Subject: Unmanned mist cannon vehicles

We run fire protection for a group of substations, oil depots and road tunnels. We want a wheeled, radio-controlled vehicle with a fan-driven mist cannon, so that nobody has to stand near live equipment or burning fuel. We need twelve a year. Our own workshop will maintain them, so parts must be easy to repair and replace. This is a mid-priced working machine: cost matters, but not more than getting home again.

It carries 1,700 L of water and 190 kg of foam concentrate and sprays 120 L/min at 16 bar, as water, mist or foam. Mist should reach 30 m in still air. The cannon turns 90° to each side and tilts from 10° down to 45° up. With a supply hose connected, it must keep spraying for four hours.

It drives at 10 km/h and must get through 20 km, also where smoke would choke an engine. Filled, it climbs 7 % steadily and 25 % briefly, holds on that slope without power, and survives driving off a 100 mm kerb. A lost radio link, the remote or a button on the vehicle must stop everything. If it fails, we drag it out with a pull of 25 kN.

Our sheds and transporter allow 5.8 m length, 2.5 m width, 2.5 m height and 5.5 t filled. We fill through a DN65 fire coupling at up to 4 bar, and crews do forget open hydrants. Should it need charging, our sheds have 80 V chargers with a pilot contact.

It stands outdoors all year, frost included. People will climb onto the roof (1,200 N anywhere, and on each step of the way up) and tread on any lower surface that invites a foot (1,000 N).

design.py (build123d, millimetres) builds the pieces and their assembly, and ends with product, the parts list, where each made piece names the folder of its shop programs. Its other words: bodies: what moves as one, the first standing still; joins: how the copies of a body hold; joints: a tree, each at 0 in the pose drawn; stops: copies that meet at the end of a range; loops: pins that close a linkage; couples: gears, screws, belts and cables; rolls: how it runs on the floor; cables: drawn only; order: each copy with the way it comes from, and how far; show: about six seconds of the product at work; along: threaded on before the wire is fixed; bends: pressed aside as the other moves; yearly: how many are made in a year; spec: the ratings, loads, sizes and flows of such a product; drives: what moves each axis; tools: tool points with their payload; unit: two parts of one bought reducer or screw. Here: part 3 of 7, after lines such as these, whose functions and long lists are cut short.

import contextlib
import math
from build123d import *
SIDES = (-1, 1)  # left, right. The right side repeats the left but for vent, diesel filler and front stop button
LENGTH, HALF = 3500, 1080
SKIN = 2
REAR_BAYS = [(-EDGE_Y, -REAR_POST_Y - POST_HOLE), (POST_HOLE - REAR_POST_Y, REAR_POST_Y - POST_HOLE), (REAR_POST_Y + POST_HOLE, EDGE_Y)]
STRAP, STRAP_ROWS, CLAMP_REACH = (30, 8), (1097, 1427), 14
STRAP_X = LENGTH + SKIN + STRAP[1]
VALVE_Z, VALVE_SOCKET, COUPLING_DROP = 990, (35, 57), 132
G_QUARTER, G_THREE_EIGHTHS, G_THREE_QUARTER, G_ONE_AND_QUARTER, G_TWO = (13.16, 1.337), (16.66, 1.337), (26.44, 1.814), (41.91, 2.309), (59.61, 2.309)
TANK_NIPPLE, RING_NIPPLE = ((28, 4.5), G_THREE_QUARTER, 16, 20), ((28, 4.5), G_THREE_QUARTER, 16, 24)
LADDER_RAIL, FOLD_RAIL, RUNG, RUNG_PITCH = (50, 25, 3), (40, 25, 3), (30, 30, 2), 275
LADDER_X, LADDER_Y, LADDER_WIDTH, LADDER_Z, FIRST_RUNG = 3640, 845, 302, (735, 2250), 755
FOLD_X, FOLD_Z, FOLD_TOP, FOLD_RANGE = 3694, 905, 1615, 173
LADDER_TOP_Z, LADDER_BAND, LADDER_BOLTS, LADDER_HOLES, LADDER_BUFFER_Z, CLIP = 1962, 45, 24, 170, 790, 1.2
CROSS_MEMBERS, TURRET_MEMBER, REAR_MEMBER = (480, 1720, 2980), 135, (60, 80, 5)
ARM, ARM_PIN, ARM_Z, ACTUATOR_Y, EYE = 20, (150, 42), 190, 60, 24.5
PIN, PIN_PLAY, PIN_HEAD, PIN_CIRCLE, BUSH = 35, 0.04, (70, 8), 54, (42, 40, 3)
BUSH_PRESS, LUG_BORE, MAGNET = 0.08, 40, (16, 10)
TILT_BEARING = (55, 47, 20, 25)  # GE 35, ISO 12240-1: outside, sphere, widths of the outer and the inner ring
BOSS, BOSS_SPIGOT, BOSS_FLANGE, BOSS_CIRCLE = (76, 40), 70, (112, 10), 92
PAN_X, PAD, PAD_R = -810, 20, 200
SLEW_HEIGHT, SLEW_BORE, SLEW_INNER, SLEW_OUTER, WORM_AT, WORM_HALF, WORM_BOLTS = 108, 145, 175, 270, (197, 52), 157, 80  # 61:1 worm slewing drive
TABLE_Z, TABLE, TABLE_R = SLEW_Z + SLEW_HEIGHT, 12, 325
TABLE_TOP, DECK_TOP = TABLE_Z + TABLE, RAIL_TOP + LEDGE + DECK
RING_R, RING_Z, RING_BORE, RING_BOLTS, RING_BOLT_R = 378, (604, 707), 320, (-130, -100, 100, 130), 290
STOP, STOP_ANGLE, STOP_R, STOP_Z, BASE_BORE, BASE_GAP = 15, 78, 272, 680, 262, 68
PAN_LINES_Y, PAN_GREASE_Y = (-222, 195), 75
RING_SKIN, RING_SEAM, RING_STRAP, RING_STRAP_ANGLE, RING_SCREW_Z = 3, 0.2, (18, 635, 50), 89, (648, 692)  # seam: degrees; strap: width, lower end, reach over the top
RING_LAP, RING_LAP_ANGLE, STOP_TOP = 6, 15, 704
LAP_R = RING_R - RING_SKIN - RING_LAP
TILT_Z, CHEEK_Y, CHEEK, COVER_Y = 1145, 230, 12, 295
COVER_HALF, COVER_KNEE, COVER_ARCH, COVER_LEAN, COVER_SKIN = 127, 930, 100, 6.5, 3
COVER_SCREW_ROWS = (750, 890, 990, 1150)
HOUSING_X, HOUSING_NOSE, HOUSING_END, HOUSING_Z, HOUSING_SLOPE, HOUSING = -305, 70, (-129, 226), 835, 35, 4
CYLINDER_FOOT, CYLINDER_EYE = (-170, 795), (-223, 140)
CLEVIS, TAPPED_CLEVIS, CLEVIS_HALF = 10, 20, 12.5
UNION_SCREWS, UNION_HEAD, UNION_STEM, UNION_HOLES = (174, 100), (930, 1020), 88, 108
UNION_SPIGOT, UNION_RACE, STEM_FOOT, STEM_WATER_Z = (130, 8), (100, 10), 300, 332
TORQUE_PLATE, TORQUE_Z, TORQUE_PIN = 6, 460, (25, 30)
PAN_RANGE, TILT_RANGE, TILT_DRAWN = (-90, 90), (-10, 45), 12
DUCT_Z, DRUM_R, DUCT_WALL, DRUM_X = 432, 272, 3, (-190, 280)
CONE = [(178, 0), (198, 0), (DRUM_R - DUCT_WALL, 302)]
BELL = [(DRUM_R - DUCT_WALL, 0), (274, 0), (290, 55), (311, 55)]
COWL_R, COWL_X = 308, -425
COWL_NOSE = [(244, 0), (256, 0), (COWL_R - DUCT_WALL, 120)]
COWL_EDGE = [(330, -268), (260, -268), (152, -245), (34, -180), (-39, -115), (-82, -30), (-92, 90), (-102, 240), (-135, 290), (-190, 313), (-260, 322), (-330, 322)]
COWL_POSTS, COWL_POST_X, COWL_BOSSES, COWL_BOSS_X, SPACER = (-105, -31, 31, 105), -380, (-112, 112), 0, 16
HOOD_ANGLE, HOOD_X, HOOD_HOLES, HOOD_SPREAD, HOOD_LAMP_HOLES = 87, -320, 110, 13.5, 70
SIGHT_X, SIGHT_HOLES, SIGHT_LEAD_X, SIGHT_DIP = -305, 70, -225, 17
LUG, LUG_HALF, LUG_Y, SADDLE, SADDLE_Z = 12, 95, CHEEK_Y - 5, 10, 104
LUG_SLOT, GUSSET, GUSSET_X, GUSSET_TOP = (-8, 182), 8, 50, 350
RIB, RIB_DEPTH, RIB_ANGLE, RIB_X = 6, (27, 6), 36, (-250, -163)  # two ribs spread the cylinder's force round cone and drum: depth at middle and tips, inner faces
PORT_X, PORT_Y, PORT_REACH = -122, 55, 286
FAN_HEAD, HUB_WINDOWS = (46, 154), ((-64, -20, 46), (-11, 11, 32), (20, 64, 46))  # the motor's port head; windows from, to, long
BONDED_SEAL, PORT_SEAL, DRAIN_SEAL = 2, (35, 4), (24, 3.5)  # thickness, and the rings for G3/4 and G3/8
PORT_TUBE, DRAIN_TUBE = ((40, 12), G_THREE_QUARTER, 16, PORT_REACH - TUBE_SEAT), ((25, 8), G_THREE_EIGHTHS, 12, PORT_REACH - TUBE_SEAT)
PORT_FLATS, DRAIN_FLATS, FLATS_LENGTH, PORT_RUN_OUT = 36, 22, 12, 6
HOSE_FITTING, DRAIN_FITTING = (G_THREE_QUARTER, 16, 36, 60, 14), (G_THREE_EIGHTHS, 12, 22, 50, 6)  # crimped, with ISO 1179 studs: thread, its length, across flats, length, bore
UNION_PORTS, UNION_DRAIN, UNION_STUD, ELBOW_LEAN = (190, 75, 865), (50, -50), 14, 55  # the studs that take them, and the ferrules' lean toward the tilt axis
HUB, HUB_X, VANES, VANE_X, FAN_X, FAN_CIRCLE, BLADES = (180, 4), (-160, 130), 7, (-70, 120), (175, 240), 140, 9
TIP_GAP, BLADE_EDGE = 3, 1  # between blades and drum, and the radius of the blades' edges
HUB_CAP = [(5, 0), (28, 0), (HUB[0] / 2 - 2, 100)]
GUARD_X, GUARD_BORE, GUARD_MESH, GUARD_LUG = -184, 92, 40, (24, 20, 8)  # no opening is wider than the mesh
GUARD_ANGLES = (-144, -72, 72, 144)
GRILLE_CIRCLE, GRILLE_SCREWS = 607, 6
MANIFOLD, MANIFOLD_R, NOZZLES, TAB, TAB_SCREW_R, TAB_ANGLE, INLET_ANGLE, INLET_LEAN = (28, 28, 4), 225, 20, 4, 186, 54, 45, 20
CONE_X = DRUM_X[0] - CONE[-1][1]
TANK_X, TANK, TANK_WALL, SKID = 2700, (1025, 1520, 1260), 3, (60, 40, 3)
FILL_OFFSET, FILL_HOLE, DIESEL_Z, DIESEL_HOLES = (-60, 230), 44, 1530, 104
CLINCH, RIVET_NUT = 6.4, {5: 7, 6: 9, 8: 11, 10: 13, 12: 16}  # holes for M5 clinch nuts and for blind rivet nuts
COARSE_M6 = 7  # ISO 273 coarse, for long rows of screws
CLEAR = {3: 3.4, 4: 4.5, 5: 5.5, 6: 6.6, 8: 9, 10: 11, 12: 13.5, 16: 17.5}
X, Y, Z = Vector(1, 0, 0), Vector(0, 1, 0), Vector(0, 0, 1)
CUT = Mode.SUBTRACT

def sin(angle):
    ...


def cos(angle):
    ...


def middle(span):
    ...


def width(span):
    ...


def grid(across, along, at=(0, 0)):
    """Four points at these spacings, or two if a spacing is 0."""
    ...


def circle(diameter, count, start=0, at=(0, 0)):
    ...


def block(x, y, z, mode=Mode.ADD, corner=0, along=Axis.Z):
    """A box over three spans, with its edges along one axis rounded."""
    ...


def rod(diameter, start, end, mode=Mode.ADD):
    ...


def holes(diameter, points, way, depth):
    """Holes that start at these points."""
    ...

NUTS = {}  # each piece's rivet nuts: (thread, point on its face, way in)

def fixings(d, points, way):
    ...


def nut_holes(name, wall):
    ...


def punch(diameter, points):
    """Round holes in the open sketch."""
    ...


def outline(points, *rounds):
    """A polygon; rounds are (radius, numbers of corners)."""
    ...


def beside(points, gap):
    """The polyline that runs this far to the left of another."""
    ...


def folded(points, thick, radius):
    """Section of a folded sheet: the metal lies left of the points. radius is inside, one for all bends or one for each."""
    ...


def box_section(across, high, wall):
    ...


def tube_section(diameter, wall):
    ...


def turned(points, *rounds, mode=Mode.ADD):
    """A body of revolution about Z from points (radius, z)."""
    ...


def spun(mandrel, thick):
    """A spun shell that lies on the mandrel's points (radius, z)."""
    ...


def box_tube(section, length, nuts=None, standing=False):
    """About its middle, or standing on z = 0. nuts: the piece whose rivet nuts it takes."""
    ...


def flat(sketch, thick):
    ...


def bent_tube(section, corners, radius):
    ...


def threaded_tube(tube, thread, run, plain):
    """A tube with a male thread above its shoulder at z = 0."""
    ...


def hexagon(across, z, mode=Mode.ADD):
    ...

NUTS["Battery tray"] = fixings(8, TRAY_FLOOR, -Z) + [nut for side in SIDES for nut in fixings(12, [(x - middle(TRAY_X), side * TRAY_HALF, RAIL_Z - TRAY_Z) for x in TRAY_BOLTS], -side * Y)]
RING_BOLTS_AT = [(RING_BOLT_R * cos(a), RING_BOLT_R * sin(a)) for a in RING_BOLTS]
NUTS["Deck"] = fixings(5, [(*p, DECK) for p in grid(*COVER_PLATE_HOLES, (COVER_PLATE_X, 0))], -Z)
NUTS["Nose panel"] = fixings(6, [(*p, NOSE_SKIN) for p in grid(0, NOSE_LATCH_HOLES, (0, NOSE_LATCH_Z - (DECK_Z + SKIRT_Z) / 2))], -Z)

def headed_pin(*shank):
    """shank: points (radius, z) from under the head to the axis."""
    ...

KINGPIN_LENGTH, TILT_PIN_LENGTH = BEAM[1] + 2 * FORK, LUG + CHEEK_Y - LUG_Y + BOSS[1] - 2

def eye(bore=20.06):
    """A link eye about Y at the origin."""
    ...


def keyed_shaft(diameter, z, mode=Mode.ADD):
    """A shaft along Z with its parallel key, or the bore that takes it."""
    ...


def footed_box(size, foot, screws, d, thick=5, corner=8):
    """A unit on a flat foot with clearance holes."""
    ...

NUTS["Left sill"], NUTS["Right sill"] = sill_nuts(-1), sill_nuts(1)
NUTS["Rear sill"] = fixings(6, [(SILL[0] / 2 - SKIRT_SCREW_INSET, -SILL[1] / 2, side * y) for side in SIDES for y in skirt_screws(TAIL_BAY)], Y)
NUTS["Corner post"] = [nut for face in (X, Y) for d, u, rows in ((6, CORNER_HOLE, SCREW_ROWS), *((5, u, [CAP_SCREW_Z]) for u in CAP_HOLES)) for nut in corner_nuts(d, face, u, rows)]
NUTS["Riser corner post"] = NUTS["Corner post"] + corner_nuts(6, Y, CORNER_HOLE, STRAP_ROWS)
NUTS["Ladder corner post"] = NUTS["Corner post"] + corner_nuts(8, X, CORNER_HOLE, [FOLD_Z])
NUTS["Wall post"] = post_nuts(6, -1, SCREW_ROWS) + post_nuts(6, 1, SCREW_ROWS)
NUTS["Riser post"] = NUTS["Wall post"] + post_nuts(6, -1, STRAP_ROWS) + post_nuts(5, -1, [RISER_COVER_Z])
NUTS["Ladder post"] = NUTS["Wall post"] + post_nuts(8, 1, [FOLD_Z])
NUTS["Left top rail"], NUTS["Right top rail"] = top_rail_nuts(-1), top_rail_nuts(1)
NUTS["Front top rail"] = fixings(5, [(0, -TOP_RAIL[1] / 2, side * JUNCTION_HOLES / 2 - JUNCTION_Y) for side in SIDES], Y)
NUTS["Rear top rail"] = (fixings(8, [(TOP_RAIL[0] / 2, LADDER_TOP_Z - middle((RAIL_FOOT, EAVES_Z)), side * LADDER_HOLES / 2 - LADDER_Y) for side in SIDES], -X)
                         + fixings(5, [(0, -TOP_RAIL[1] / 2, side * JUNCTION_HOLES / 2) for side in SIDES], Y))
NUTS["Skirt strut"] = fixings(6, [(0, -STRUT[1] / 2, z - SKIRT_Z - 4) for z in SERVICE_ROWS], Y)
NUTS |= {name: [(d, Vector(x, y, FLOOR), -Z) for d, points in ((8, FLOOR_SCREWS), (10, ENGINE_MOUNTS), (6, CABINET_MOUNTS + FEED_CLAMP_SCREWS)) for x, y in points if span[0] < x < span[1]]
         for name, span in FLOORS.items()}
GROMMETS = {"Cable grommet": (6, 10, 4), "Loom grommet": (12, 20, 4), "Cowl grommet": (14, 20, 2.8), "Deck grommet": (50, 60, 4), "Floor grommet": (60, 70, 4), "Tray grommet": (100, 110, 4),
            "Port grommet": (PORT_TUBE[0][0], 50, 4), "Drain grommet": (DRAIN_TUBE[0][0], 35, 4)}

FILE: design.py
def make_fill_valve():
    r, (floor, top) = G_TWO[0] / 2, VALVE_SOCKET
    with BuildPart() as part:
        turned([(r, -62), (39, -62), (39, -42), (36, -40), (45, -22), (45, 22), (36, floor), (39, floor + 2), (39, top), (r, top), (r, floor), (24, floor), (24, -40), (r, -40)])
        rod(30, (30, 0, 0), (58, 0, 0))
        Sphere(36.1, mode=CUT)
        holes(14.1, [(0, 0, 0)], X, 58)
    return part.part


def make_fill_ball():
    with BuildPart() as part:
        Sphere(36)
        rod(14, (30, 0, 0), (66, 0, 0))
        block((60, 64), (-12, 175), (-11, 11), corner=4, along=Axis.X)
        holes(48, [(0, -40, 0)], Y, 80)
    return part.part


def make_valve_grip():
    with BuildPart() as part:
        block((57, 67), (90, 185), (-13, 13), corner=4, along=Axis.Y)
        block((60, 64), (90, 175), (-11, 11), CUT)
    return part.part


def make_fill_coupling():
    """An elbow with a DN65 claw coupling; its origin is the valve's."""
    z, bend = -COUPLING_DROP, 46
    with BuildPart() as part:
        revolve(Plane.XY.offset(z + bend) * tube_section(66, 9), Axis((bend, 0, z + bend), -Y), 90)
        turned([(24, z + bend), (34, z + bend), (34, -80), (38, -80), (38, -68), (33, -68), (33, -62), (G_TWO[0] / 2, -62), (G_TWO[0] / 2, -44), (24, -44)])
        for d, x in ((78, (bend, 58)), (72, (58, 80)), (90, (80, 108))):
            rod(d, (x[0], 0, z), (x[1], 0, z))
        holes(48, [(bend, 0, z)], X, 70)
    return part.part


def make_coupling_cap():
    with BuildPart() as part:
        turned([(0, 0), (47, 0), (47, 20), (43, 25), (34, 25), (32, 20), (16, 20), (13, 27), (0, 27)])
    return part.part


# ---------------------------------------------------------------- ladder

def make_ladder_rail():
    with BuildPart() as part:
        extrude(box_section(*LADDER_RAIL), width(LADDER_Z))
        holes(RIVET_NUT[6], [(0, -LADDER_RAIL[1] / 2, z + end * LADDER_BOLTS / 2 - LADDER_Z[0]) for z in (FOLD_Z, LADDER_TOP_Z) for end in SIDES], Y, LADDER_RAIL[1])
        holes(RIVET_NUT[5], [(LADDER_RAIL[0] / 2, 0, LADDER_BUFFER_Z - LADDER_Z[0])], -X, LADDER_RAIL[2])
    return part.part


def make_tube_plug(section):
    across, high, wall = section
    with BuildPart() as part:
        with BuildSketch():
            RectangleRounded(across, high, 1.5 * wall)
        extrude(amount=4)
        fillet(part.faces().sort_by(Axis.Z)[-1].edges(), 3)
        block((wall - across / 2 - 0.2, across / 2 - wall + 0.2), (wall - high / 2 - 0.2, high / 2 - wall + 0.2), (-12, 0), corner=2)
    return part.part


def make_rung():
    return box_tube(RUNG, LADDER_WIDTH - 2 * LADDER_RAIL[1])


def make_clip_rung():
    with BuildPart() as part:
        extrude(box_section(*RUNG), LADDER_WIDTH / 2 - LADDER_RAIL[1], both=True)
        holes(RIVET_NUT[5], [(RUNG[0] / 2, 0)], -X, RUNG[2])
    return part.part


def make_fold_rail():
    with BuildPart() as part:
        extrude(Plane.XY.offset(-20) * box_section(*FOLD_RAIL), FOLD_TOP - FOLD_Z + 20)
        holes(10.2, [(0, -LADDER_RAIL[1] / 2)], Y, LADDER_RAIL[1])
    return part.part


def make_fold_rung():
    return box_tube(RUNG, LADDER_WIDTH - 2 * LADDER_RAIL[1] - 1)


def ladder_bracket(wall, reach):
    """Its origin lies on its back, which stands at x = wall."""
    half = LADDER_WIDTH / 2 + 4
    extrude(folded([(reach - wall, half), (0, half), (0, -half), (reach - wall, -half)], 4, 5), LADDER_BAND / 2, both=True)
    holes(CLEAR[6], [(LADDER_X - wall, -half, end * LADDER_BOLTS / 2) for end in SIDES], Y, 2 * half)


def make_top_ladder_bracket():
    with BuildPart() as part:
        ladder_bracket(LENGTH, LADDER_X + LADDER_RAIL[0] / 2)
        holes(CLEAR[8], grid(0, LADDER_HOLES), X, 4)
    return part.part


def make_hinge_bracket():
    with BuildPart() as part:
        ladder_bracket(STRAP_X, FOLD_X + 20)
        holes(10.2, [(FOLD_X - STRAP_X, -LADDER_WIDTH)], Y, 2 * LADDER_WIDTH)
    return part.part


def make_ladder_strap():
    with BuildPart() as part:
        with BuildSketch():
            RectangleRounded(width(REAR_BAYS[2]) + 26, LADDER_BAND + 10, 3)
            punch(CLEAR[8], grid(width(REAR_BAYS[2]), 0))
        extrude(amount=STRAP[1])
    return part.part


def make_ladder_buffer():
    with BuildPart() as part:
        extrude(Plane.XZ * outline([(0, -52), (29, -52), (29, -46), (15, 35), (0, 35)]), 11, both=True)
        holes(CLEAR[5], [(0, 0)], X, 6)
        holes(11, [(6, 0)], X, 30)
    return part.part


def make_ladder_clip():
    """Spring strip; its jaws press on the rung, and a hand pulls it past their humps."""
    gap, jaw = FOLD_X - LADDER_X - RUNG[0], RUNG[1] / 2 - 0.3
    half = [(CLIP, 9), (gap - 3, 9), (gap + 1, jaw), (gap + 29, jaw), (gap + 34, jaw - 2.7), (gap + 42, jaw + 4)]
    line = [*((x, -z) for x, z in half[::-1]), *half]
    with BuildPart() as part:
        extrude(Plane.XZ * outline([*line, *beside(line, CLIP)[::-1]]), 15, both=True)
        holes(CLEAR[5], [(0, 0)], X, CLIP)
    return part.part


# ---------------------------------------------------------------- pan stage

PAN_GREASE = [(WORM_AT[0] + 50, side * PAN_GREASE_Y, WORM_AT[1]) for side in SIDES]


def make_slewing_housing():
    x, z = WORM_AT
    with BuildPart() as part:
        rod(314, (0, 0, 0), (0, 0, 88))
        rod(100, (x, -WORM_HALF, z), (x, WORM_HALF, z))
        block((100, x), (-90, 90), (2, 88))
        for end in ((-WORM_HALF, 20 - WORM_HALF), (WORM_HALF - 20, WORM_HALF)):
            block((x - 50, x + 50), end, (z - 50, z + 50), corner=8, along=Axis.Y)
        turned([(105, 24.7), (150.3, 24.7), (150.3, 120), (105, 120)], mode=CUT)
        holes(SLEW_BORE, [(0, 0)], Z, SLEW_HEIGHT)
        holes(94.2, [(x, -55.5, z)], Y, 111)
        holes(44.2, [(x, -WORM_HALF, z)], Y, 2 * WORM_HALF)
        holes(16, circle(SLEW_INNER, 16)[1:], Z, 34)
        holes(6, PAN_GREASE, -X, 10)
        for end in SIDES:
            holes(10, [(u, end * WORM_HALF, v) for u, v in grid(WORM_BOLTS, WORM_BOLTS, WORM_AT)], -end * Y, 20)
    return part.part


def make_slewing_ring():
    with BuildPart() as part:
        turned([(105.1, 24.8), (150, 24.8), (150, SLEW_HEIGHT), (80, SLEW_HEIGHT), (80, 88.1), (105.1, 88.1)])
        holes(16, [(*p, SLEW_HEIGHT) for p in circle(SLEW_OUTER, 16, 11.25)], -Z, 32)
    return part.part


def flatted_shaft(diameter, z, mode=Mode.ADD):
    """A shaft along Z with a flat, or the bore that takes it."""
    with BuildSketch(Plane.XY.offset(z[0])) as sketch:
        Circle(diameter / 2)
        with Locations((0, diameter - 1)):
            Rectangle(diameter, diameter, mode=CUT)
    extrude(sketch.sketch, width(z), mode=mode)

def make_slewing_worm():
    """Along z from the motor's face."""
    with BuildPart() as part:
        turned([(0, 0), (22, 0), (22, 55 - WORM_HALF), (46.8, 55 - WORM_HALF), (46.8, -55 - WORM_HALF), (22, -55 - WORM_HALF), (22, 1 - 2 * WORM_HALF), (0, 1 - 2 * WORM_HALF)])
        keyed_shaft(25, (-42, 0), CUT)
        flatted_shaft(10, (-2 * WORM_HALF, 22 - 2 * WORM_HALF), CUT)  # for the encoder
    return part.part


def make_pan_motor():
    with BuildPart() as part:
        block((-50, 50), (-50, 50), (0, 12), corner=8)
        turned([(0, 12), (42, 12), (42, 108), (36, 114), (0, 114)])
        block((-28, 28), (-48, -30), (40, 90))
        holes(30.2, [(0, 0)], Z, 90)
        holes(CLEAR[10], grid(WORM_BOLTS, WORM_BOLTS), Z, 12)
    return part.part


def make_pan_motor_shaft():
    with BuildPart() as part:
        rod(30, (0, 0, 0), (0, 0, 89.8))
        keyed_shaft(25, (-40, 0))
    return part.part


def make_pan_encoder():
    with BuildPart() as part:
        block((-50, 50), (-50, 50), (0, 12), corner=8)
        rod(58, (0, 0, 12), (0, 0, 58))
        holes(10.1, [(0, 0)], Z, 40)
        holes(CLEAR[10], grid(WORM_BOLTS, WORM_BOLTS), Z, 12)
    return part.part


def make_pan_encoder_shaft():
    with BuildPart() as part:
        rod(10, (0, 0, -20), (0, 0, 39.9))
        block((-5, 5), (4, 5), (-20, 0), CUT)
    return part.part


def radial(angle, x, r):
    """A plane on a round skin about Z, at x along it: the plane's z points outward, its x along the skin."""
    return Plane((r * cos(angle), r * sin(angle), x), x_dir=Z, z_dir=(cos(angle), sin(angle), 0))


def radial_holes(diameter, spots, r, depth=8):
    add([Solid.make_cylinder(diameter / 2, depth, radial(angle, x, r + 1 - depth)) for angle, x in spots], mode=CUT)


def sector(radii, angles, z, mode=Mode.ADD):
    """Part of a ring about Z."""
    start = Plane(x_dir=(cos(angles[0]), sin(angles[0]), 0), y_dir=Z, origin=(0, 0, 0))
    revolve(start * outline([(radii[0], z[0]), (radii[1], z[0]), (radii[1], z[1]), (radii[0], z[1])]), Axis.Z, width(angles), mode=mode)


RING_SCREWS = [(side * RING_STRAP_ANGLE, z - RING_Z[0]) for side in SIDES for z in RING_SCREW_Z]


def make_ring_band():
    """The ring's front half."""
    with BuildPart() as part:
        sector((RING_R - RING_SKIN, RING_R), (90 + RING_SEAM, 270 - RING_SEAM), (0, width(RING_Z)))
    return part.part


def make_ring_hatch():
    """The ring's rear half. It slides back from under the turntable with its top, and pan motor and encoder lie free."""
    with BuildPart() as part:
        sector((RING_R - RING_SKIN, RING_R), (-90, 90), (0, width(RING_Z)))
        radial_holes(CLEAR[5], RING_SCREWS, RING_R)
    return part.part


def make_ring_lap():
    """Behind a seam; it takes the hatch's screws, and backs a pan stop."""
    with BuildPart() as part:
        sector((LAP_R, LAP_R + RING_LAP), (-RING_LAP_ANGLE, RING_LAP_ANGLE), (0, STOP_TOP - RING_Z[0]))
        radial_holes(5, [(0, z - RING_Z[0]) for z in RING_SCREW_Z], LAP_R + RING_LAP)
    return part.part


def make_ring_strap():
    """Over a seam, with x outward from the ring; its upper leg points at the turntable."""
    across, foot, reach = RING_STRAP
    top = width(RING_Z) + RING_SKIN + SKIN + 2.5
    with BuildPart() as part:
        extrude(Plane.XZ * folded([(SKIN, foot - RING_Z[0]), (SKIN, top), (-reach, top)], SKIN, 2.5), across / 2, both=True)
        holes(CLEAR[5], [(0, 0, z - RING_Z[0]) for z in RING_SCREW_Z], X, SKIN)
    return part.part


def make_ring_top():
    """One half."""
    with BuildPart() as part:
        sector((RING_BORE, RING_R), (RING_SEAM - 90, 90 - RING_SEAM), (0, RING_SKIN))
    return part.part


def make_ring_base():
    """Open behind, where the worm lies."""
    far = 2 * RING_R
    with BuildPart() as part:
        with BuildSketch():
            add(tube_section(2 * RING_R, RING_R - BASE_BORE))
            add(outline([(0, 0), (far * cos(BASE_GAP), -far * sin(BASE_GAP)), (far, 0), (far * cos(BASE_GAP), far * sin(BASE_GAP))]), mode=CUT)
            punch(CLEAR[8], RING_BOLTS_AT)
        extrude(amount=RING_Z[0] - DECK_TOP)
    return part.part


def make_pan_stop():
    """x runs outward from its buffer, y up."""
    reach, foot, top = LAP_R - 0.1 - STOP_R, RING_Z[0] - STOP_Z, STOP_TOP - STOP_Z
    with BuildPart() as part:
        with BuildSketch():
            add(outline([(-20, -20), (-5, foot), (reach, foot), (reach, top), (-20, top)], (6, (0, 4))))
            punch(8, [(0, 0)])
        extrude(amount=STOP / 2, both=True)
    return part.part


def make_pan_buffer():
    with BuildPart() as part:
        turned([(0, -10), (4, -10), (4, 0), (15, 0), (15, 16), (11, 20), (0, 20)])
    return part.part


def make_pan_dog():
    with BuildPart() as part:
        extrude(outline([(-25, -20), (25, -20), (25, TABLE_Z - STOP_Z), (-45, TABLE_Z - STOP_Z)], (6, (0, 1))), STOP / 2, both=True)
    return part.part


def make_turntable():
    with BuildPart() as part:
        with BuildSketch():
            Circle(TABLE_R)
            punch(UNION_SPIGOT[0], [(0, 0)])
            punch(CLEAR[16], circle(SLEW_OUTER, 16, 11.25))
            punch(8, grid(*UNION_SCREWS))
        extrude(amount=TABLE)
    return part.part


def cover_line(inset):
    """Corners of the pedestal's outline, about the tilt axis."""
    knee, foot = COVER_KNEE - TILT_Z, TABLE_TOP - TILT_Z
    top = COVER_ARCH + 7
    shoulder = COVER_HALF - (top - knee) * math.tan(math.radians(COVER_LEAN))
    return beside([(COVER_HALF, foot), (COVER_HALF, knee), (shoulder, top), (-shoulder, top), (-COVER_HALF, knee), (-COVER_HALF, foot)], inset)


def cover_outline(inset):
    return outline(cover_line(inset), (600 - inset, (1, 4)), (COVER_ARCH - inset, (2, 3)))


def cover_screws(inset):
    """Place and outward direction of each screw round a cover, about the tilt axis."""
    for z in COVER_SCREW_ROWS:
        lean = COVER_LEAN if z > COVER_KNEE else 0
        for end in SIDES:
            out = Vector(end * cos(lean), sin(lean))
            yield Vector(end * (COVER_HALF - (z - COVER_KNEE) * math.tan(math.radians(lean))), z - TILT_Z) - out * inset, out


BOSS_SCREWS = circle(BOSS_CIRCLE, 4, 45)


def make_cheek():
    inset = COVER_SKIN + 0.15
    with BuildPart() as part:
        with BuildSketch():
            add(cover_outline(inset))
            punch(BOSS_SPIGOT + 0.3, [(0, 0)])
            punch(8, BOSS_SCREWS)
            with Locations((0, -230)):
                SlotOverall(200, 90, rotation=90, mode=CUT)
        extrude(amount=CHEEK / 2, both=True)
        for point, out in cover_screws(inset):
            holes(5, [point], -out, 13)
    return part.part


def make_pivot_boss():
    """Screwed to the cheek after welding; its origin lies on the cheek's inner face."""
    seat, deep = TILT_BEARING[0] / 2 - 0.015, TILT_BEARING[2]  # M7
    spigot, flange, back, r, long = BOSS_SPIGOT / 2, BOSS_FLANGE[0] / 2, CHEEK + BOSS_FLANGE[1], BOSS[0] / 2, BOSS[1]
    with BuildPart() as part:
        turned([(seat + 1, 0), (spigot - 1, 0), (spigot, 1), (spigot, CHEEK), (flange - 0.5, CHEEK), (flange, CHEEK + 0.5), (flange, back - 0.5), (flange - 0.5, back), (r, back), (r, long - 1), (r - 1, long),
                (23, long), (22.5, long - 0.5), (22.5, deep), (seat, deep), (seat, 1)])
        holes(CLEAR[8], [(*p, CHEEK) for p in BOSS_SCREWS], Z, BOSS_FLANGE[1])
        holes(5, [(*p, long) for p in grid(60, 0)], -Z, 12)
    return part.part


def make_tilt_bearing(inner):
    """A ring of the spherical plain bearing, about its centre. It takes up what the welded cheeks and lugs are out of line."""
    outside, sphere, narrow, wide = TILT_BEARING
    with BuildPart() as part:
        if inner:
            Sphere(sphere / 2)
            Box(sphere, sphere, wide, mode=Mode.INTERSECT)
            Hole(PIN / 2)
        else:
            Cylinder(outside / 2, narrow)
            chamfer(part.edges().filter_by(GeomType.CIRCLE), 0.6)
            Sphere(sphere / 2 + 0.03, mode=CUT)
    return part.part


TILT_PIN_SHOULDER, TILT_PIN_SEAT = LUG + CHEEK_Y - LUG_Y - (TILT_BEARING[3] - TILT_BEARING[2]) / 2, PIN + 0.02  # m6


def make_tilt_pin():
    """Its shoulder meets the bearing's inner ring, and its end has a pocket for the encoder's magnet."""
    a, b, end, pocket = (LUG_BORE - PIN_PLAY) / 2, TILT_PIN_SEAT / 2, TILT_PIN_LENGTH, MAGNET[0] / 2
    return headed_pin((a, 0), (a, TILT_PIN_SHOULDER - 0.5), (a - 0.5, TILT_PIN_SHOULDER), (b, TILT_PIN_SHOULDER), (b, end - 1), (b - 1, end), (pocket, end), (pocket, end - MAGNET[1]), (0, end - MAGNET[1]))


def make_encoder_magnet():
    with BuildPart() as part:
        rod(MAGNET[0] - 0.1, (0, 0, -MAGNET[1]), (0, 0, 0))
    return part.part


def make_tilt_encoder():
    with BuildPart() as part:
        block((-38, 38), (-14, 14), (0, 4), corner=10)
        rod(46, (0, 0, 0), (0, 0, 18))
        holes(CLEAR[5], grid(60, 0), Z, 4)
    return part.part


def make_side_cover():
    with BuildPart() as part:
        with BuildSketch():
            add(cover_outline(0))
            with Locations((0, TABLE_TOP - TILT_Z)):
                Rectangle(3 * COVER_HALF, 2, mode=CUT)
        extrude(amount=COVER_SKIN)
    return part.part


def make_cover_rim():
    line = cover_line(0)
    line = [(line[0][0], line[0][1] + 1), *line[1:-1], (line[-1][0], line[-1][1] + 1)]
    with BuildPart() as part:
        extrude(folded(line, COVER_SKIN, [r - COVER_SKIN for r in (600, COVER_ARCH, COVER_ARCH, 600)]), COVER_Y - COVER_SKIN - CHEEK_Y, dir=Z)
        for point, out in cover_screws(0):
            holes(CLEAR[5] + 0.5, [point + Z * CHEEK / 2], -out, COVER_SKIN)  # wide, for the scatter of rolling
    return part.part


def make_drive_housing():
    """The wedge in front of and behind the cheeks; its origin lies on the pan axis."""
    high, (x, y) = HOUSING_Z - TABLE_TOP, HOUSING_END
    run = math.hypot(x - HOUSING_X, y - HOUSING_NOSE)
    way = Vector(x - HOUSING_X, y - HOUSING_NOSE) / run
    rise = way.X * math.tan(math.radians(HOUSING_SLOPE))
    with BuildPart() as part:
        extrude(folded([(x, y), (HOUSING_X, HOUSING_NOSE), (HOUSING_X, -HOUSING_NOSE), (x, -y)], HOUSING, 5), high, dir=Z)
        for side in SIDES:
            wall = Plane((HOUSING_X, side * HOUSING_NOSE, 0), x_dir=(way.X, side * way.Y, 0), z_dir=(side * way.Y, -way.X, 0))
            extrude(wall * outline([(8, high), (run, high), (run, high + run * rise), (8, high + 8 * rise)]), HOUSING, dir=wall.z_dir * side)
            extrude(wall * outline([(8, 32), (186, 32), (186, 135)], (7, (0, 1, 2))), HOUSING, dir=wall.z_dir * side, mode=CUT)
        for z in (45, 65, 85):
            block((HOUSING_X, HOUSING_X + HOUSING), (-45, 45), (z - 4, z + 4), CUT, 3.5, Axis.X)
    return part.part


def lid_edge(u, inset=0):
    """Half the width of the housing's sloping top at u along the slope."""
    return HOUSING_NOSE + u * cos(HOUSING_SLOPE) * (HOUSING_END[1] - HOUSING_NOSE) / (HOUSING_END[0] - HOUSING_X) - inset


LID_LENGTH = (HOUSING_END[0] - HOUSING_X) / cos(HOUSING_SLOPE) - 1
LID_SCREWS = [(16, 0), *((u, side * lid_edge(u, 22)) for u in (16, 105, 193) for side in SIDES)]
NUTS["Lid frame"] = fixings(5, [(*p, 3) for p in LID_SCREWS], -Z)


def lid_outline():
    return outline([(0, -HOUSING_NOSE), (LID_LENGTH, -lid_edge(LID_LENGTH)), (LID_LENGTH, lid_edge(LID_LENGTH)), (0, HOUSING_NOSE)], (5, (0, 3)), (2, (1, 2)))


def make_lid_frame():
    with BuildPart() as part:
        with BuildSketch():
            add(lid_outline())
            add(outline([(30, -lid_edge(30, 42)), (240, -lid_edge(240, 42)), (240, lid_edge(240, 42)), (30, lid_edge(30, 42))], (10, (0, 3))), mode=CUT)
        extrude(amount=3)
        nut_holes("Lid frame", 3)
    return part.part


def housing_lid(slot):
    with BuildPart() as part:
        with BuildSketch():
            add(lid_outline())
            punch(CLEAR[5], LID_SCREWS)
            if slot:
                with Locations((LID_LENGTH, 0)):
                    SlotOverall(2 * slot, 66, mode=CUT)
        extrude(amount=SKIN)
    return part.part


def make_front_lid():
    return housing_lid(122)


def make_rear_lid():
    return housing_lid(0)


def clevis_lug(points, bore):
    """Its origin lies on its inner face. The plain lug takes the pin's shoulder, the thick one its thread."""
    with BuildPart() as part:
        with BuildSketch():
            Circle(20)
            add(outline(points))
            punch(bore, [(0, 0)])
        extrude(amount=CLEVIS if bore == 20 else -TAPPED_CLEVIS)
    return part.part


def foot_lug(bore):
    drop = TABLE_TOP - CYLINDER_FOOT[1]
    return clevis_lug([(-60, drop), (18, drop), (20, 0), (-17, 10)], bore)


def make_foot_lug():
    return foot_lug(20)


def make_tapped_foot_lug():
    return foot_lug(16)


BARREL = Location((PAN_X, 0, TILT_Z), (0, TILT_DRAWN, 0))
FOOT_PIN, EYE_PIN = Vector(PAN_X + CYLINDER_FOOT[0], 0, CYLINDER_FOOT[1]), (BARREL * Pos(CYLINDER_EYE[0], 0, CYLINDER_EYE[1])).position
CYLINDER_LENGTH = (EYE_PIN - FOOT_PIN).length


def make_tilt_cylinder():
    """Bore 40, rod 25, stroke 170; along z from its foot."""
    with BuildPart() as part:
        block((-14, 14), (-EYE / 2, EYE / 2), (0, 34))
        turned([(0, 32), (22, 32), (25, 35), (25, 344), (23, 346), (12.55, 346), (12.55, 240), (20, 240), (20, 40), (0, 40)])
        block((-14, 38), (21, 40), (42, 82))  # load-holding valve
        block((21, 38), (-9, 31), (300, 320), corner=3)  # port of the rod side
        rod(8, (30, 26, 82), (30, 26, 300))  # its pipe from the valve
        eye()
    return part.part


def make_tilt_rod():
    with BuildPart() as part:
        turned([(0, 123), (19.95, 123), (19.95, 153), (12.5, 153), (12.5, CYLINDER_LENGTH - 81), (0, CYLINDER_LENGTH - 81)])
    return part.part


def make_rod_eye():
    with BuildPart() as part:
        block((-14, 14), (-EYE / 2, EYE / 2), (-34, 0))
        turned([(0, -81), (15, -81), (17, -79), (17, -34), (15, -32), (0, -32)])
        eye()
    return part.part


UNION_STUDS = [Vector(UNION_PORTS[0], side * UNION_PORTS[1], UNION_PORTS[2] - TABLE_TOP) for side in SIDES]
DRAIN_STUD = Vector(*UNION_DRAIN, UNION_HEAD[1] + UNION_STUD - TABLE_TOP)


def make_rotary_union():
    """The turning housing, with the slip ring in its head; the origin lies on the turntable, whose bore centres it."""
    low, high = (z - TABLE_TOP for z in UNION_HEAD)
    pilot, deep, (x, y, z) = UNION_SPIGOT[0] / 2 - 0.15, UNION_SPIGOT[1], UNION_STUDS[1]
    with BuildPart() as part:
        turned([(40.1, -deep), (pilot - 1, -deep), (pilot, 1 - deep), (pilot, 0), (111, 0), (111, 14), (62, 14), (62, low), (0, low), (0, low - 10), (40.1, low - 10)])
        holes(UNION_RACE[0] + 0.2, [(0, 0, -0.1)], Z, UNION_RACE[1] + 0.2)
        block((-75, 75), (-75, 75), (low, high), corner=35)
        block((-22, 22), (55, 135), (128, 172), corner=6, along=Axis.Y)  # ports of the tilt cylinder
        block((50, x + 20), (-32, 32), (z - 22, z + 22), corner=4, along=Axis.Y)  # ports of the fan motor
        for side, end in zip(SIDES, UNION_STUDS):
            rod(34, (x, 0, z), end - side * Y * UNION_STUD)
            rod(G_THREE_QUARTER[0], (x, 0, z), end)
            holes(HOSE_FITTING[4], [end], -side * Y, y - 8)
        rod(G_THREE_EIGHTHS[0], DRAIN_STUD - Z * UNION_STUD, DRAIN_STUD)
        holes(DRAIN_FITTING[4], [DRAIN_STUD], -Z, 2 * UNION_STUD)
        holes(CLEAR[8], grid(*UNION_SCREWS), Z, 14)
        holes(48, [(0, 0, high)], -Z, 24)
        holes(32, [(0, 0, high)], -Z, 110)
    return part.part


def make_union_stem():
    """It hangs in the housing's own ball bearing."""
    (foot, water, seat), half, neck = (z - TABLE_TOP for z in (STEM_FOOT, STEM_WATER_Z, TORQUE_Z)), UNION_STEM / 2, -UNION_SPIGOT[1] - 0.3
    with BuildPart() as part:
        turned([(0, seat), (63, seat), (63, neck), (40, neck), (40, UNION_HEAD[0] - TABLE_TOP - 10.2), (0, UNION_HEAD[0] - TABLE_TOP - 10.2)])
        rod(UNION_RACE[0], (0, 0, 0), (0, 0, UNION_RACE[1]))
        block((-half, half), (-half, half), (foot, seat), corner=4)
        holes(32, [(0, 0, water - 17)], Z, 700)
        holes(30, [(0, 0, water)], X, half)
        holes(G_THREE_EIGHTHS[0], [(0, 0, foot)], Z, water - foot)
        holes(8, [(*p, seat) for p in grid(0, UNION_HOLES)], Z, 18)
    return part.part


def make_drain_valve():
    """At the lowest point between pump and nozzles: it opens when the pump stops, and the line runs empty."""
    with BuildPart() as part:
        rod(G_THREE_EIGHTHS[0], (0, 0, -DRAIN_FITTING[1]), (0, 0, 0))
        hexagon(24, (0, 12))
        rod(22, (0, 0, 12), (0, 0, 34))
        holes(8, [(0, 0, 34)], -Z, 50)
    return part.part


def make_torque_plate():
    """A loose arm: its fork keeps the stem from turning, and lets it follow the turntable every other way."""
    tip = -TURRET_MEMBER - 20
    with BuildPart() as part:
        with BuildSketch():
            add(outline([(tip, -35), (-50, -70), (60, -70), (60, 70), (-50, 70), (tip, 35)], (10, range(6))))
            RectangleRounded(UNION_STEM + 1, UNION_STEM + 1, 3, mode=CUT)
            punch(CLEAR[8], grid(0, UNION_HOLES))
            with Locations((tip, 0)):
                SlotCenterToCenter(52, TORQUE_PIN[0] + 0.5, mode=CUT)
        extrude(amount=TORQUE_PLATE)
    return part.part


def make_torque_pin():
    with BuildPart() as part:
        rod(TORQUE_PIN[0], (0, 0, 0), (0, 0, TORQUE_PIN[1]))
    return part.part


SWIVEL_RISE, SWIVEL_REACH = TILT_Z - UNION_HEAD[1], 80


def make_water_swivel():
    with BuildPart() as part:
        add(bent_tube(tube_section(46, 7), [(0, 0, 0), (0, 0, SWIVEL_RISE), (50, 0, SWIVEL_RISE)], 30))
        rod(48, (0, 0, -20), (0, 0, 0))
        hexagon(55, (0, 20))
        rod(62, (0, 0, 45), (0, 0, 80))
        rod(58, (36, 0, SWIVEL_RISE), (52, 0, SWIVEL_RISE))
        rod(34, (52, 0, SWIVEL_RISE), (SWIVEL_REACH, 0, SWIVEL_RISE))  # the ferrule on its serrated tail
        holes(32, [(0, 0, -20)], Z, 105)
        holes(32, [(35, 0, SWIVEL_RISE)], X, 12)
        holes(18, [(35, 0, SWIVEL_RISE)], X, SWIVEL_REACH)
    return part.part


# ---------------------------------------------------------------- barrel

def cone_radius(x):
    """Of the cone's outside."""
    (r0, z0), (r1, z1) = CONE[1:]
    slope = (r1 - r0) / (z1 - z0)
    return r0 + (x - CONE_X) * slope + DUCT_WALL * math.hypot(1, slope)


CONE_ANGLE = math.degrees(math.atan(cone_radius(1) - cone_radius(0)))


PORT_ANGLE = math.degrees(math.asin(PORT_Y / DRUM_R))
PORT_WAYS = {"Port grommet": grid(2 * PORT_ANGLE, 0, (0, PORT_X)), "Drain grommet": [(0, PORT_X)]}
GUARD_SCREWS = [(angle, GUARD_X + SKIN + GUARD_LUG[0] / 2) for angle in GUARD_ANGLES]


def make_drum():
    """Its seam lies on top, under the cowl."""
    with BuildPart() as part:
        extrude(Location((0, 0, DRUM_X[0]), (0, 0, 180)) * tube_section(2 * DRUM_R, DUCT_WALL), width(DRUM_X))
        for name, spots in PORT_WAYS.items():
            radial_holes(GROMMETS[name][1], spots, DRUM_R)
        radial_holes(CLEAR[6], GUARD_SCREWS, DRUM_R)
    return part.part


NUTS["Cone"] = fixings(6, [(*p, -DUCT_WALL) for p in circle(2 * TAB_SCREW_R, 4, TAB_ANGLE)], Z)
NUTS["Bell"] = fixings(5, [(*p, BELL[-1][1]) for p in circle(GRILLE_CIRCLE, GRILLE_SCREWS, 30)], -Z)


def make_cone():
    with BuildPart() as part:
        spun(CONE, DUCT_WALL)
        nut_holes("Cone", DUCT_WALL)
    return part.part


def make_bell():
    with BuildPart() as part:
        spun(BELL, DUCT_WALL)
        nut_holes("Bell", DUCT_WALL)
    return part.part


def make_grille():
    r, slot, bar = BELL[-1][0], 11, 3
    with BuildPart() as part:
        with BuildSketch() as sketch:
            Circle(r + 1)
            punch(CLEAR[5], circle(GRILLE_CIRCLE, GRILLE_SCREWS, 30))
            windows = []
            for y in (k * (slot + bar) for k in range(-19, 20)):
                reach = math.sqrt((r - 24) ** 2 - (abs(y) + slot / 2) ** 2)
                spans = [(bar, reach)] if reach < 180 else [(bar, 135), (135 + 2 * bar, reach)]
                windows += [Pos(side * middle(span), y) * Face.make_rect(width(span), slot) for span in spans for side in SIDES]
            add(windows, mode=CUT)
        extrude(amount=SKIN)
    return part.part


def make_fan_guard():
    """It keeps an arm that reaches into the mouth from the blades."""
    bar, windows = 3.5, []
    for k in range(4):
        inner, outer = (GUARD_BORE + 7 + (GUARD_MESH + 1) * k + r for r in (0, GUARD_MESH - bar))
        count = math.ceil(math.tau * outer / (GUARD_MESH + bar))
        half = lambda r: r * math.tan(math.pi / count) - bar / 2
        window = outline([(inner, -half(inner)), (outer, -half(outer)), (outer, half(outer)), (inner, half(inner))]).face()
        windows += [Rot(0, 0, 360 * n / count) * window for n in range(count)]
    with BuildPart() as part:
        with BuildSketch():
            Circle(DRUM_R - DUCT_WALL - 1)  # clear of the rolled drum: the lugs centre it
            Circle(GUARD_BORE, mode=CUT)
            add(windows, mode=CUT)
        extrude(amount=SKIN)
    return part.part


def make_guard_lug():
    with BuildPart() as part:
        Box(*GUARD_LUG)
        Hole(3)
    return part.part


def make_hub_tube():
    with BuildPart() as part:
        extrude(Location((0, 0, HUB_X[0]), (0, 0, 180)) * tube_section(*HUB), width(HUB_X))
        for *angles, long in HUB_WINDOWS:
            sector((HUB[0] / 4, HUB[0]), angles, (PORT_X - long / 2, PORT_X + long / 2), CUT)
    return part.part


def make_hub_fairing():
    with BuildPart() as part:
        spun(HUB_CAP, 2)
    return part.part


def make_motor_plate():
    with BuildPart() as part:
        with BuildSketch():
            add(tube_section(HUB[0], (HUB[0] - 110.6) / 2))
            RectangleRounded(FAN_HEAD[0] + 3, FAN_HEAD[1] + 3, 5, mode=CUT)  # the port head passes here
            punch(10, circle(FAN_CIRCLE, 4, 45))
        extrude(amount=10)
    return part.part


def make_guide_vane():
    span = DRUM_R - DUCT_WALL - HUB[0] / 2 - 0.1
    with BuildPart() as part:
        extrude(outline([(VANE_X[0], 0), (VANE_X[1], 0), (VANE_X[1], span), (VANE_X[0] + 40, span)]), 1.5, both=True)
    return part.part


FAN_PORTS, FAN_DRAIN = [(FAN_HEAD[0] / 2, side * PORT_Y, PORT_X) for side in SIDES], [(FAN_HEAD[0] / 2, 0, PORT_X)]


def make_fan_motor():
    """In the duct's coordinates. Feed, return and case drain all look down."""
    face, (thick, across) = HUB_X[1] + 10, FAN_HEAD
    with BuildPart() as part:
        turned([(0, PORT_X + 24), (55, PORT_X + 24), (55, face), (84, face), (84, face + 16), (20.1, face + 16), (20.1, 90), (38.1, 90), (38.1, -80), (0, -80)])
        block((-thick / 2, thick / 2), (-across / 2, across / 2), (PORT_X - 26, PORT_X + 24), corner=2)
        for ports, (_, thread, run, _) in ((FAN_PORTS, PORT_TUBE), (FAN_DRAIN, DRAIN_TUBE)):
            holes(thread[0], ports, -X, run + 4)
        holes(CLEAR[10], [(*p, face) for p in circle(FAN_CIRCLE, 4, 45)], Z, 16)
    return part.part


def make_fan_shaft():
    with BuildPart() as part:
        turned([(0, -79.8), (38, -79.8), (38, 89.8), (20, 89.8), (20, FAN_X[0]), (0, FAN_X[0])])
        keyed_shaft(30, (FAN_X[0], FAN_X[1] - 12))
        holes(10, [(0, 0, FAN_X[1] - 12)], -Z, 26)
    return part.part


def make_impeller():
    """The blades have circular-arc sections with round edges, and their tips are turned to clear the drum."""
    tip = DRUM_R - DUCT_WALL - TIP_GAP
    with BuildPart() as blade:
        for r, chord, pitch, thick in ((HUB[0] / 2 - 12, 70, 48, 9), (tip + 4, 110, 24, 4)):
            with BuildSketch(Plane((r, 0, middle(FAN_X)), x_dir=(0, cos(pitch), sin(pitch)), z_dir=X)):
                with BuildLine():
                    for side in SIDES:
                        u, v = side * (chord / 2 - BLADE_EDGE), side * BLADE_EDGE
                        ThreePointArc((u, v), (0, side * thick / 2), (-u, v))
                        ThreePointArc((-u, v), (-side * chord / 2, 0), (-u, -v))
                make_face()
        loft()
        extrude(tube_section(2 * tip + 40, 20), FAN_X[1] + 20, mode=CUT)
    with BuildPart() as part:
        turned([(0, FAN_X[0]), (32, FAN_X[0]), (32, FAN_X[0] + 30), (78, FAN_X[0] + 30), (78, FAN_X[0]), (HUB[0] / 2, FAN_X[0]), (HUB[0] / 2, FAN_X[1]), (0, FAN_X[1])], (10, [6]))
        with PolarLocations(0, BLADES):
            add(blade.part)
        keyed_shaft(30, (FAN_X[0], FAN_X[1] - 10), CUT)
        holes(CLEAR[10], [(0, 0, FAN_X[1])], -Z, 10)
    return part.part


def drum_under(y):
    """Height of the drum's underside above the tilt axis."""
    return DUCT_Z - math.sqrt(DRUM_R ** 2 - y ** 2)


def make_tilt_lug():
    top = drum_under(LUG_Y - LUG)
    with BuildPart() as part:
        with BuildSketch():
            add(outline([(-LUG_HALF, top), (-LUG_HALF, -70), (LUG_HALF, -70), (LUG_HALF, top)], (80, (1, 2))))
            punch(LUG_BORE, [(0, 0)])
            punch(6, circle(PIN_CIRCLE, 3, 90))
            with Locations(LUG_SLOT):
                SlotOverall(60, 36, mode=CUT)
        extrude(amount=LUG / 2, both=True)
    return part.part


def make_saddle():
    half = LUG_Y - LUG
    with BuildPart() as part:
        with BuildSketch():
            add(outline([(-half, SADDLE_Z), (half, SADDLE_Z), (half, drum_under(half) - 14), (-half, drum_under(half) - 14)]))
            punch(2 * DRUM_R, [(0, DUCT_Z)])
            punch(50, grid(320, 0, (0, 152)))
        extrude(amount=SADDLE / 2, both=True)
    return part.part


def make_lug_gusset():
    """Across the barrel, between a tilt lug's outer face and the drum."""
    reach = math.sqrt(DRUM_R ** 2 - (DUCT_Z - GUSSET_TOP) ** 2)
    with BuildPart() as part:
        with BuildSketch():
            add(outline([(LUG_Y, LUG_SLOT[1]), (LUG_Y + GUSSET, LUG_SLOT[1]), (reach + GUSSET, GUSSET_TOP), (LUG_Y, GUSSET_TOP)]))
            punch(2 * DRUM_R, [(0, DUCT_Z)])
        extrude(amount=GUSSET / 2, both=True)
    return part.part


def clevis_rib(r):
    """About the duct's axis, on a skin of this radius."""
    deep, tip = RIB_DEPTH
    ends = lambda radius: [(radius * cos(RIB_ANGLE), side * radius * sin(RIB_ANGLE)) for side in SIDES]
    with BuildPart() as part:
        with BuildSketch():
            with BuildLine():
                for (start, end), crown in ((ends(r), r), (ends(r + tip), r + deep)):
                    ThreePointArc(start, (crown, 0), end)
                for inner, outer in zip(ends(r), ends(r + tip)):
                    Line(inner, outer)
            make_face()
        extrude(amount=RIB)
    return part.part


def make_cone_rib():
    return clevis_rib(cone_radius(RIB_X[0]))


def make_drum_rib():
    return clevis_rib(DRUM_R)


def eye_lug(bore):
    """It spans from rib to rib."""
    x, z = CYLINDER_EYE
    front, rear = (face - x for face in RIB_X)
    drum, cone = drum_under(CLEVIS_HALF) - z, DUCT_Z - math.sqrt(cone_radius(RIB_X[0]) ** 2 - CLEVIS_HALF ** 2) - z
    return clevis_lug([(front, cone - RIB_DEPTH[0]), (-20 * cos(30), -20 * sin(30)), (20 * sin(12), -20 * cos(12)), (rear, drum - RIB_DEPTH[0]), (rear, drum), (DRUM_X[0] - x - 0.4, drum), (front, cone)], bore)


def make_eye_lug():
    return eye_lug(20)


def make_tapped_eye_lug():
    return eye_lug(16)


def motor_tube(tube, thread, run, plain, flats):
    """It is screwed into the fan motor from outside the drum, onto a bonded seal, and ends there in a port like the motor's own."""
    with BuildPart() as part:
        threaded_tube(tube, thread, run, plain)
        holes(thread[0], [(0, 0, -plain)], Z, run + PORT_RUN_OUT)
        for side in SIDES:
            block(sorted((side * flats / 2, side * tube[0])), (-tube[0], tube[0]), (-plain, FLATS_LENGTH - plain), CUT)
    return part.part


def make_port_tube():
    return motor_tube(*PORT_TUBE, PORT_FLATS)


def make_drain_tube():
    return motor_tube(*DRAIN_TUBE, DRAIN_FLATS)


def make_bonded_seal(ring):
    return flat(tube_section(*ring), BONDED_SEAL)


COWL_SEAT = COWL_R - DUCT_WALL - 0.12


def make_cowl_post():
    """Along z from the cone; its foot is sawn to the cone's slope."""
    high = COWL_SEAT - cone_radius(COWL_POST_X)
    with BuildPart() as part:
        rod(SPACER, (0, 0, -5), (0, 0, high))
        split(bisect_by=Plane((0, 0, 0), z_dir=(-sin(CONE_ANGLE), 0, cos(CONE_ANGLE))))
        holes(6, [(0, 0, high)], -Z, 14)
    return part.part


def make_cowl_boss():
    with BuildPart() as part:
        rod(SPACER, (0, 0, 0), (0, 0, COWL_SEAT - DRUM_R))
        holes(6, [(0, 0, COWL_SEAT - DRUM_R)], -Z, 14)
    return part.part


COWL_SCREWS = [*((a, COWL_POST_X) for a in COWL_POSTS), *((a, COWL_BOSS_X) for a in COWL_BOSSES)]

HOOD_SCREWS = [(side * HOOD_ANGLE + a, x) for side in SIDES for a, x in grid(2 * HOOD_SPREAD, HOOD_HOLES, (0, HOOD_X))]
SPOT_SCREWS = [(side * HOOD_ANGLE, x) for side in SIDES for _, x in grid(0, HOOD_LAMP_HOLES, (0, HOOD_X - 20))]
SIGHT_SCREWS = grid(0, SIGHT_HOLES, (180, SIGHT_X))
COWL_WAYS = [(180, SIGHT_LEAD_X), (180, SIGHT_X), *((side * HOOD_ANGLE, HOOD_X + 42) for side in SIDES)]
NUTS["Cowl"] = [(5, skin.origin, -skin.z_dir) for skin in (radial(angle, x, COWL_R) for angle, x in HOOD_SCREWS + SPOT_SCREWS)]


def make_cowl():
    with BuildSketch(Plane.XZ) as scoop:
        with BuildLine():
            Spline(*COWL_EDGE)
            Polyline(COWL_EDGE[-1], (COWL_EDGE[-1][0], 400), (COWL_EDGE[0][0], 400), COWL_EDGE[0])
        make_face()
    skin = Solid.make_cylinder(COWL_R, 350 - COWL_X, Plane.XY.offset(COWL_X)).faces().filter_by(GeomType.CYLINDER)[0].cut(extrude(scoop.sketch, 400, both=True))
    with BuildPart() as part:
        thicken(skin, -DUCT_WALL)
        radial_holes(COARSE_M6, COWL_SCREWS, COWL_R)
        radial_holes(CLEAR[5], SIGHT_SCREWS, COWL_R)
        radial_holes(RIVET_NUT[5], HOOD_SCREWS + SPOT_SCREWS, COWL_R)
        radial_holes(20, COWL_WAYS, COWL_R)
    return part.part


def make_cowl_nose():
    with BuildPart() as part:
        spun(COWL_NOSE, DUCT_WALL)
    return part.part


def make_lamp_hood():
    """Its origin lies on the cowl, with x rearward; the flanges lie on the cowl at their screws."""
    seat = lambda y: (y, (COWL_R + SKIN - abs(y) * sin(HOOD_SPREAD)) / cos(HOOD_SPREAD) - COWL_R)
    half, high = 54, 28
    with BuildPart() as part:
        extrude(Plane.YZ.offset(-80) * folded([seat(82), seat(half), (half, high), (-half, high), seat(-half), seat(-82)], SKIN, 2.5), 160, dir=X)
        block((50, 80), (-half + 4.5, half - 4.5), (0, high), CUT)
        block((50, 80), (-half, half), (high - 6, high), CUT)
        extrude(Plane.XZ * folded([(80, 3), (56, high), (30, high)], SKIN, 2.5), half - 5.5, both=True)
        for side in SIDES:
            way = Vector(0, side * sin(HOOD_SPREAD), cos(HOOD_SPREAD))
            holes(CLEAR[5], [way * (COWL_R - 1) + Vector(x, 0, -COWL_R) for x, _ in grid(HOOD_HOLES, 0)], way, 5)
    return part.part


def make_spot_lamp():
    with BuildPart() as part:
        footed_box((52, 70, 22), (86, 20), grid(HOOD_LAMP_HOLES, 0), 5, 3, 6)
    return part.part


SIGHT_AXIS = Location((-70, 0, 94), (0, -SIGHT_DIP, 0))


def make_sight_bracket():
    with BuildPart() as part:
        block((-44, 44), (-10, 10), (0, 6), corner=4)
        block((-24, 10), (-16, 16), (4, 34), corner=6, along=Axis.Y)
        block((-20, 24), (-24, 24), (26, 42), corner=6, along=Axis.Y)
        extrude(Plane.XZ * outline([(-26, 30), (0, 40), tuple((SIGHT_AXIS * Pos(50, 0, -47)).position)[::2], tuple((SIGHT_AXIS * Pos(24, 0, -47)).position)[::2]]), 14, both=True)
        holes(5, grid(SIGHT_HOLES, 0), Z, 6)
    return part.part


def make_aiming_camera():
    with BuildPart() as part:
        block((8, 54), (-45, 45), (-47, 47), corner=16, along=Axis.X)
        fillet(part.faces().sort_by(Axis.X)[-1].edges(), 6)
    return part.part


def make_camera_front():
    with BuildPart() as part:
        block((-56, 8), (-45, 45), (-47, 47), corner=16, along=Axis.X)
        fillet(part.faces().sort_by(Axis.X)[0].edges(), 9)
        holes(30, [(-56, 0, z) for z in (-18, 18)], X, 4)
    return part.part


def make_nozzle_ring():
    """z points the way of the spray."""
    half = MANIFOLD[1] / 2
    with BuildPart() as part:
        revolve(Plane.XZ * Pos(MANIFOLD_R, 0) * box_section(*MANIFOLD), Axis.Z)
        holes(G_QUARTER[0], [(*p, half) for p in circle(2 * MANIFOLD_R, NOZZLES, 180 / NOZZLES)], -Z, MANIFOLD[2] + 0.5)
        holes(18, [(MANIFOLD_R * cos(INLET_ANGLE), -MANIFOLD_R * sin(INLET_ANGLE), -half)], Z, MANIFOLD[2] + 0.5)
    return part.part


def make_ring_tab():
    with BuildPart() as part:
        with BuildSketch():
            add(outline([(-11, -13), (MANIFOLD_R + 2 - TAB_SCREW_R, -13), (MANIFOLD_R + 2 - TAB_SCREW_R, 13), (-11, 13)], (4, range(4))))
            punch(CLEAR[6], [(0, 0)])
        extrude(amount=TAB)
    return part.part


def make_ring_inlet():
    """Its foot is sawn aslant, so that it leans away from the cone and leaves room for the hose's nut."""
    tube, thread, run, plain = RING_NIPPLE
    with BuildPart() as part:
        threaded_tube(tube, thread, run, plain + 10)
        split(bisect_by=Plane((0, 0, -plain), z_dir=(-sin(INLET_LEAN), 0, cos(INLET_LEAN))))
    return part.part


TAIL_GROOVES, TAIL_GROOVE = (14, 22, 30), (3, 0.8)  # places; width and depth


def hose_tail(hole):
    """For hoses without pressure, whose clips press them into its grooves. Its spigot stands in a hole of this size."""
    r, (wide, deep) = hole / 2, TAIL_GROOVE
    grooves = [p for z in TAIL_GROOVES for p in ((r + 3, z), (r + 3 - deep, z), (r + 3 - deep, z + wide), (r + 3, z + wide))]
    with BuildPart() as part:
        turned([(r - 1.5, -3), (r - 0.6, -3), (r - 0.1, -2.5), (r - 0.1, 0), (r + 3, 0), *grooves, (r + 3, 36), (r + 1.5, 40), (r - 1.5, 40)])
    return part.part


def make_nipple():
    return hose_tail(18)


def make_oil_nipple():
    return hose_tail(36)


def make_filler_nipple():
    return hose_tail(FILL_HOLE)


def make_nozzle():
    with BuildPart() as part:
        rod(G_QUARTER[0], (0, 0, -7), (0, 0, 0))
        hexagon(17, (0, 14))
        turned([(0, 14), (7, 14), (7, 19), (9.5, 20), (9.5, 36), (5, 44), (0, 44)])
        holes(7, [(0, 0, -7)], Z, 44)
        holes(2.2, [(0, 0, 37)], Z, 7)
    return part.part


# ---------------------------------------------------------------- tanks

def trough(size, high):
    """A channel along x, open above."""
    half = size[1] / 2
    extrude(Plane.YZ * folded([(-half, high), (-half, 0), (half, 0), (half, high)], TANK_WALL, 4), size[0] / 2, both=True)
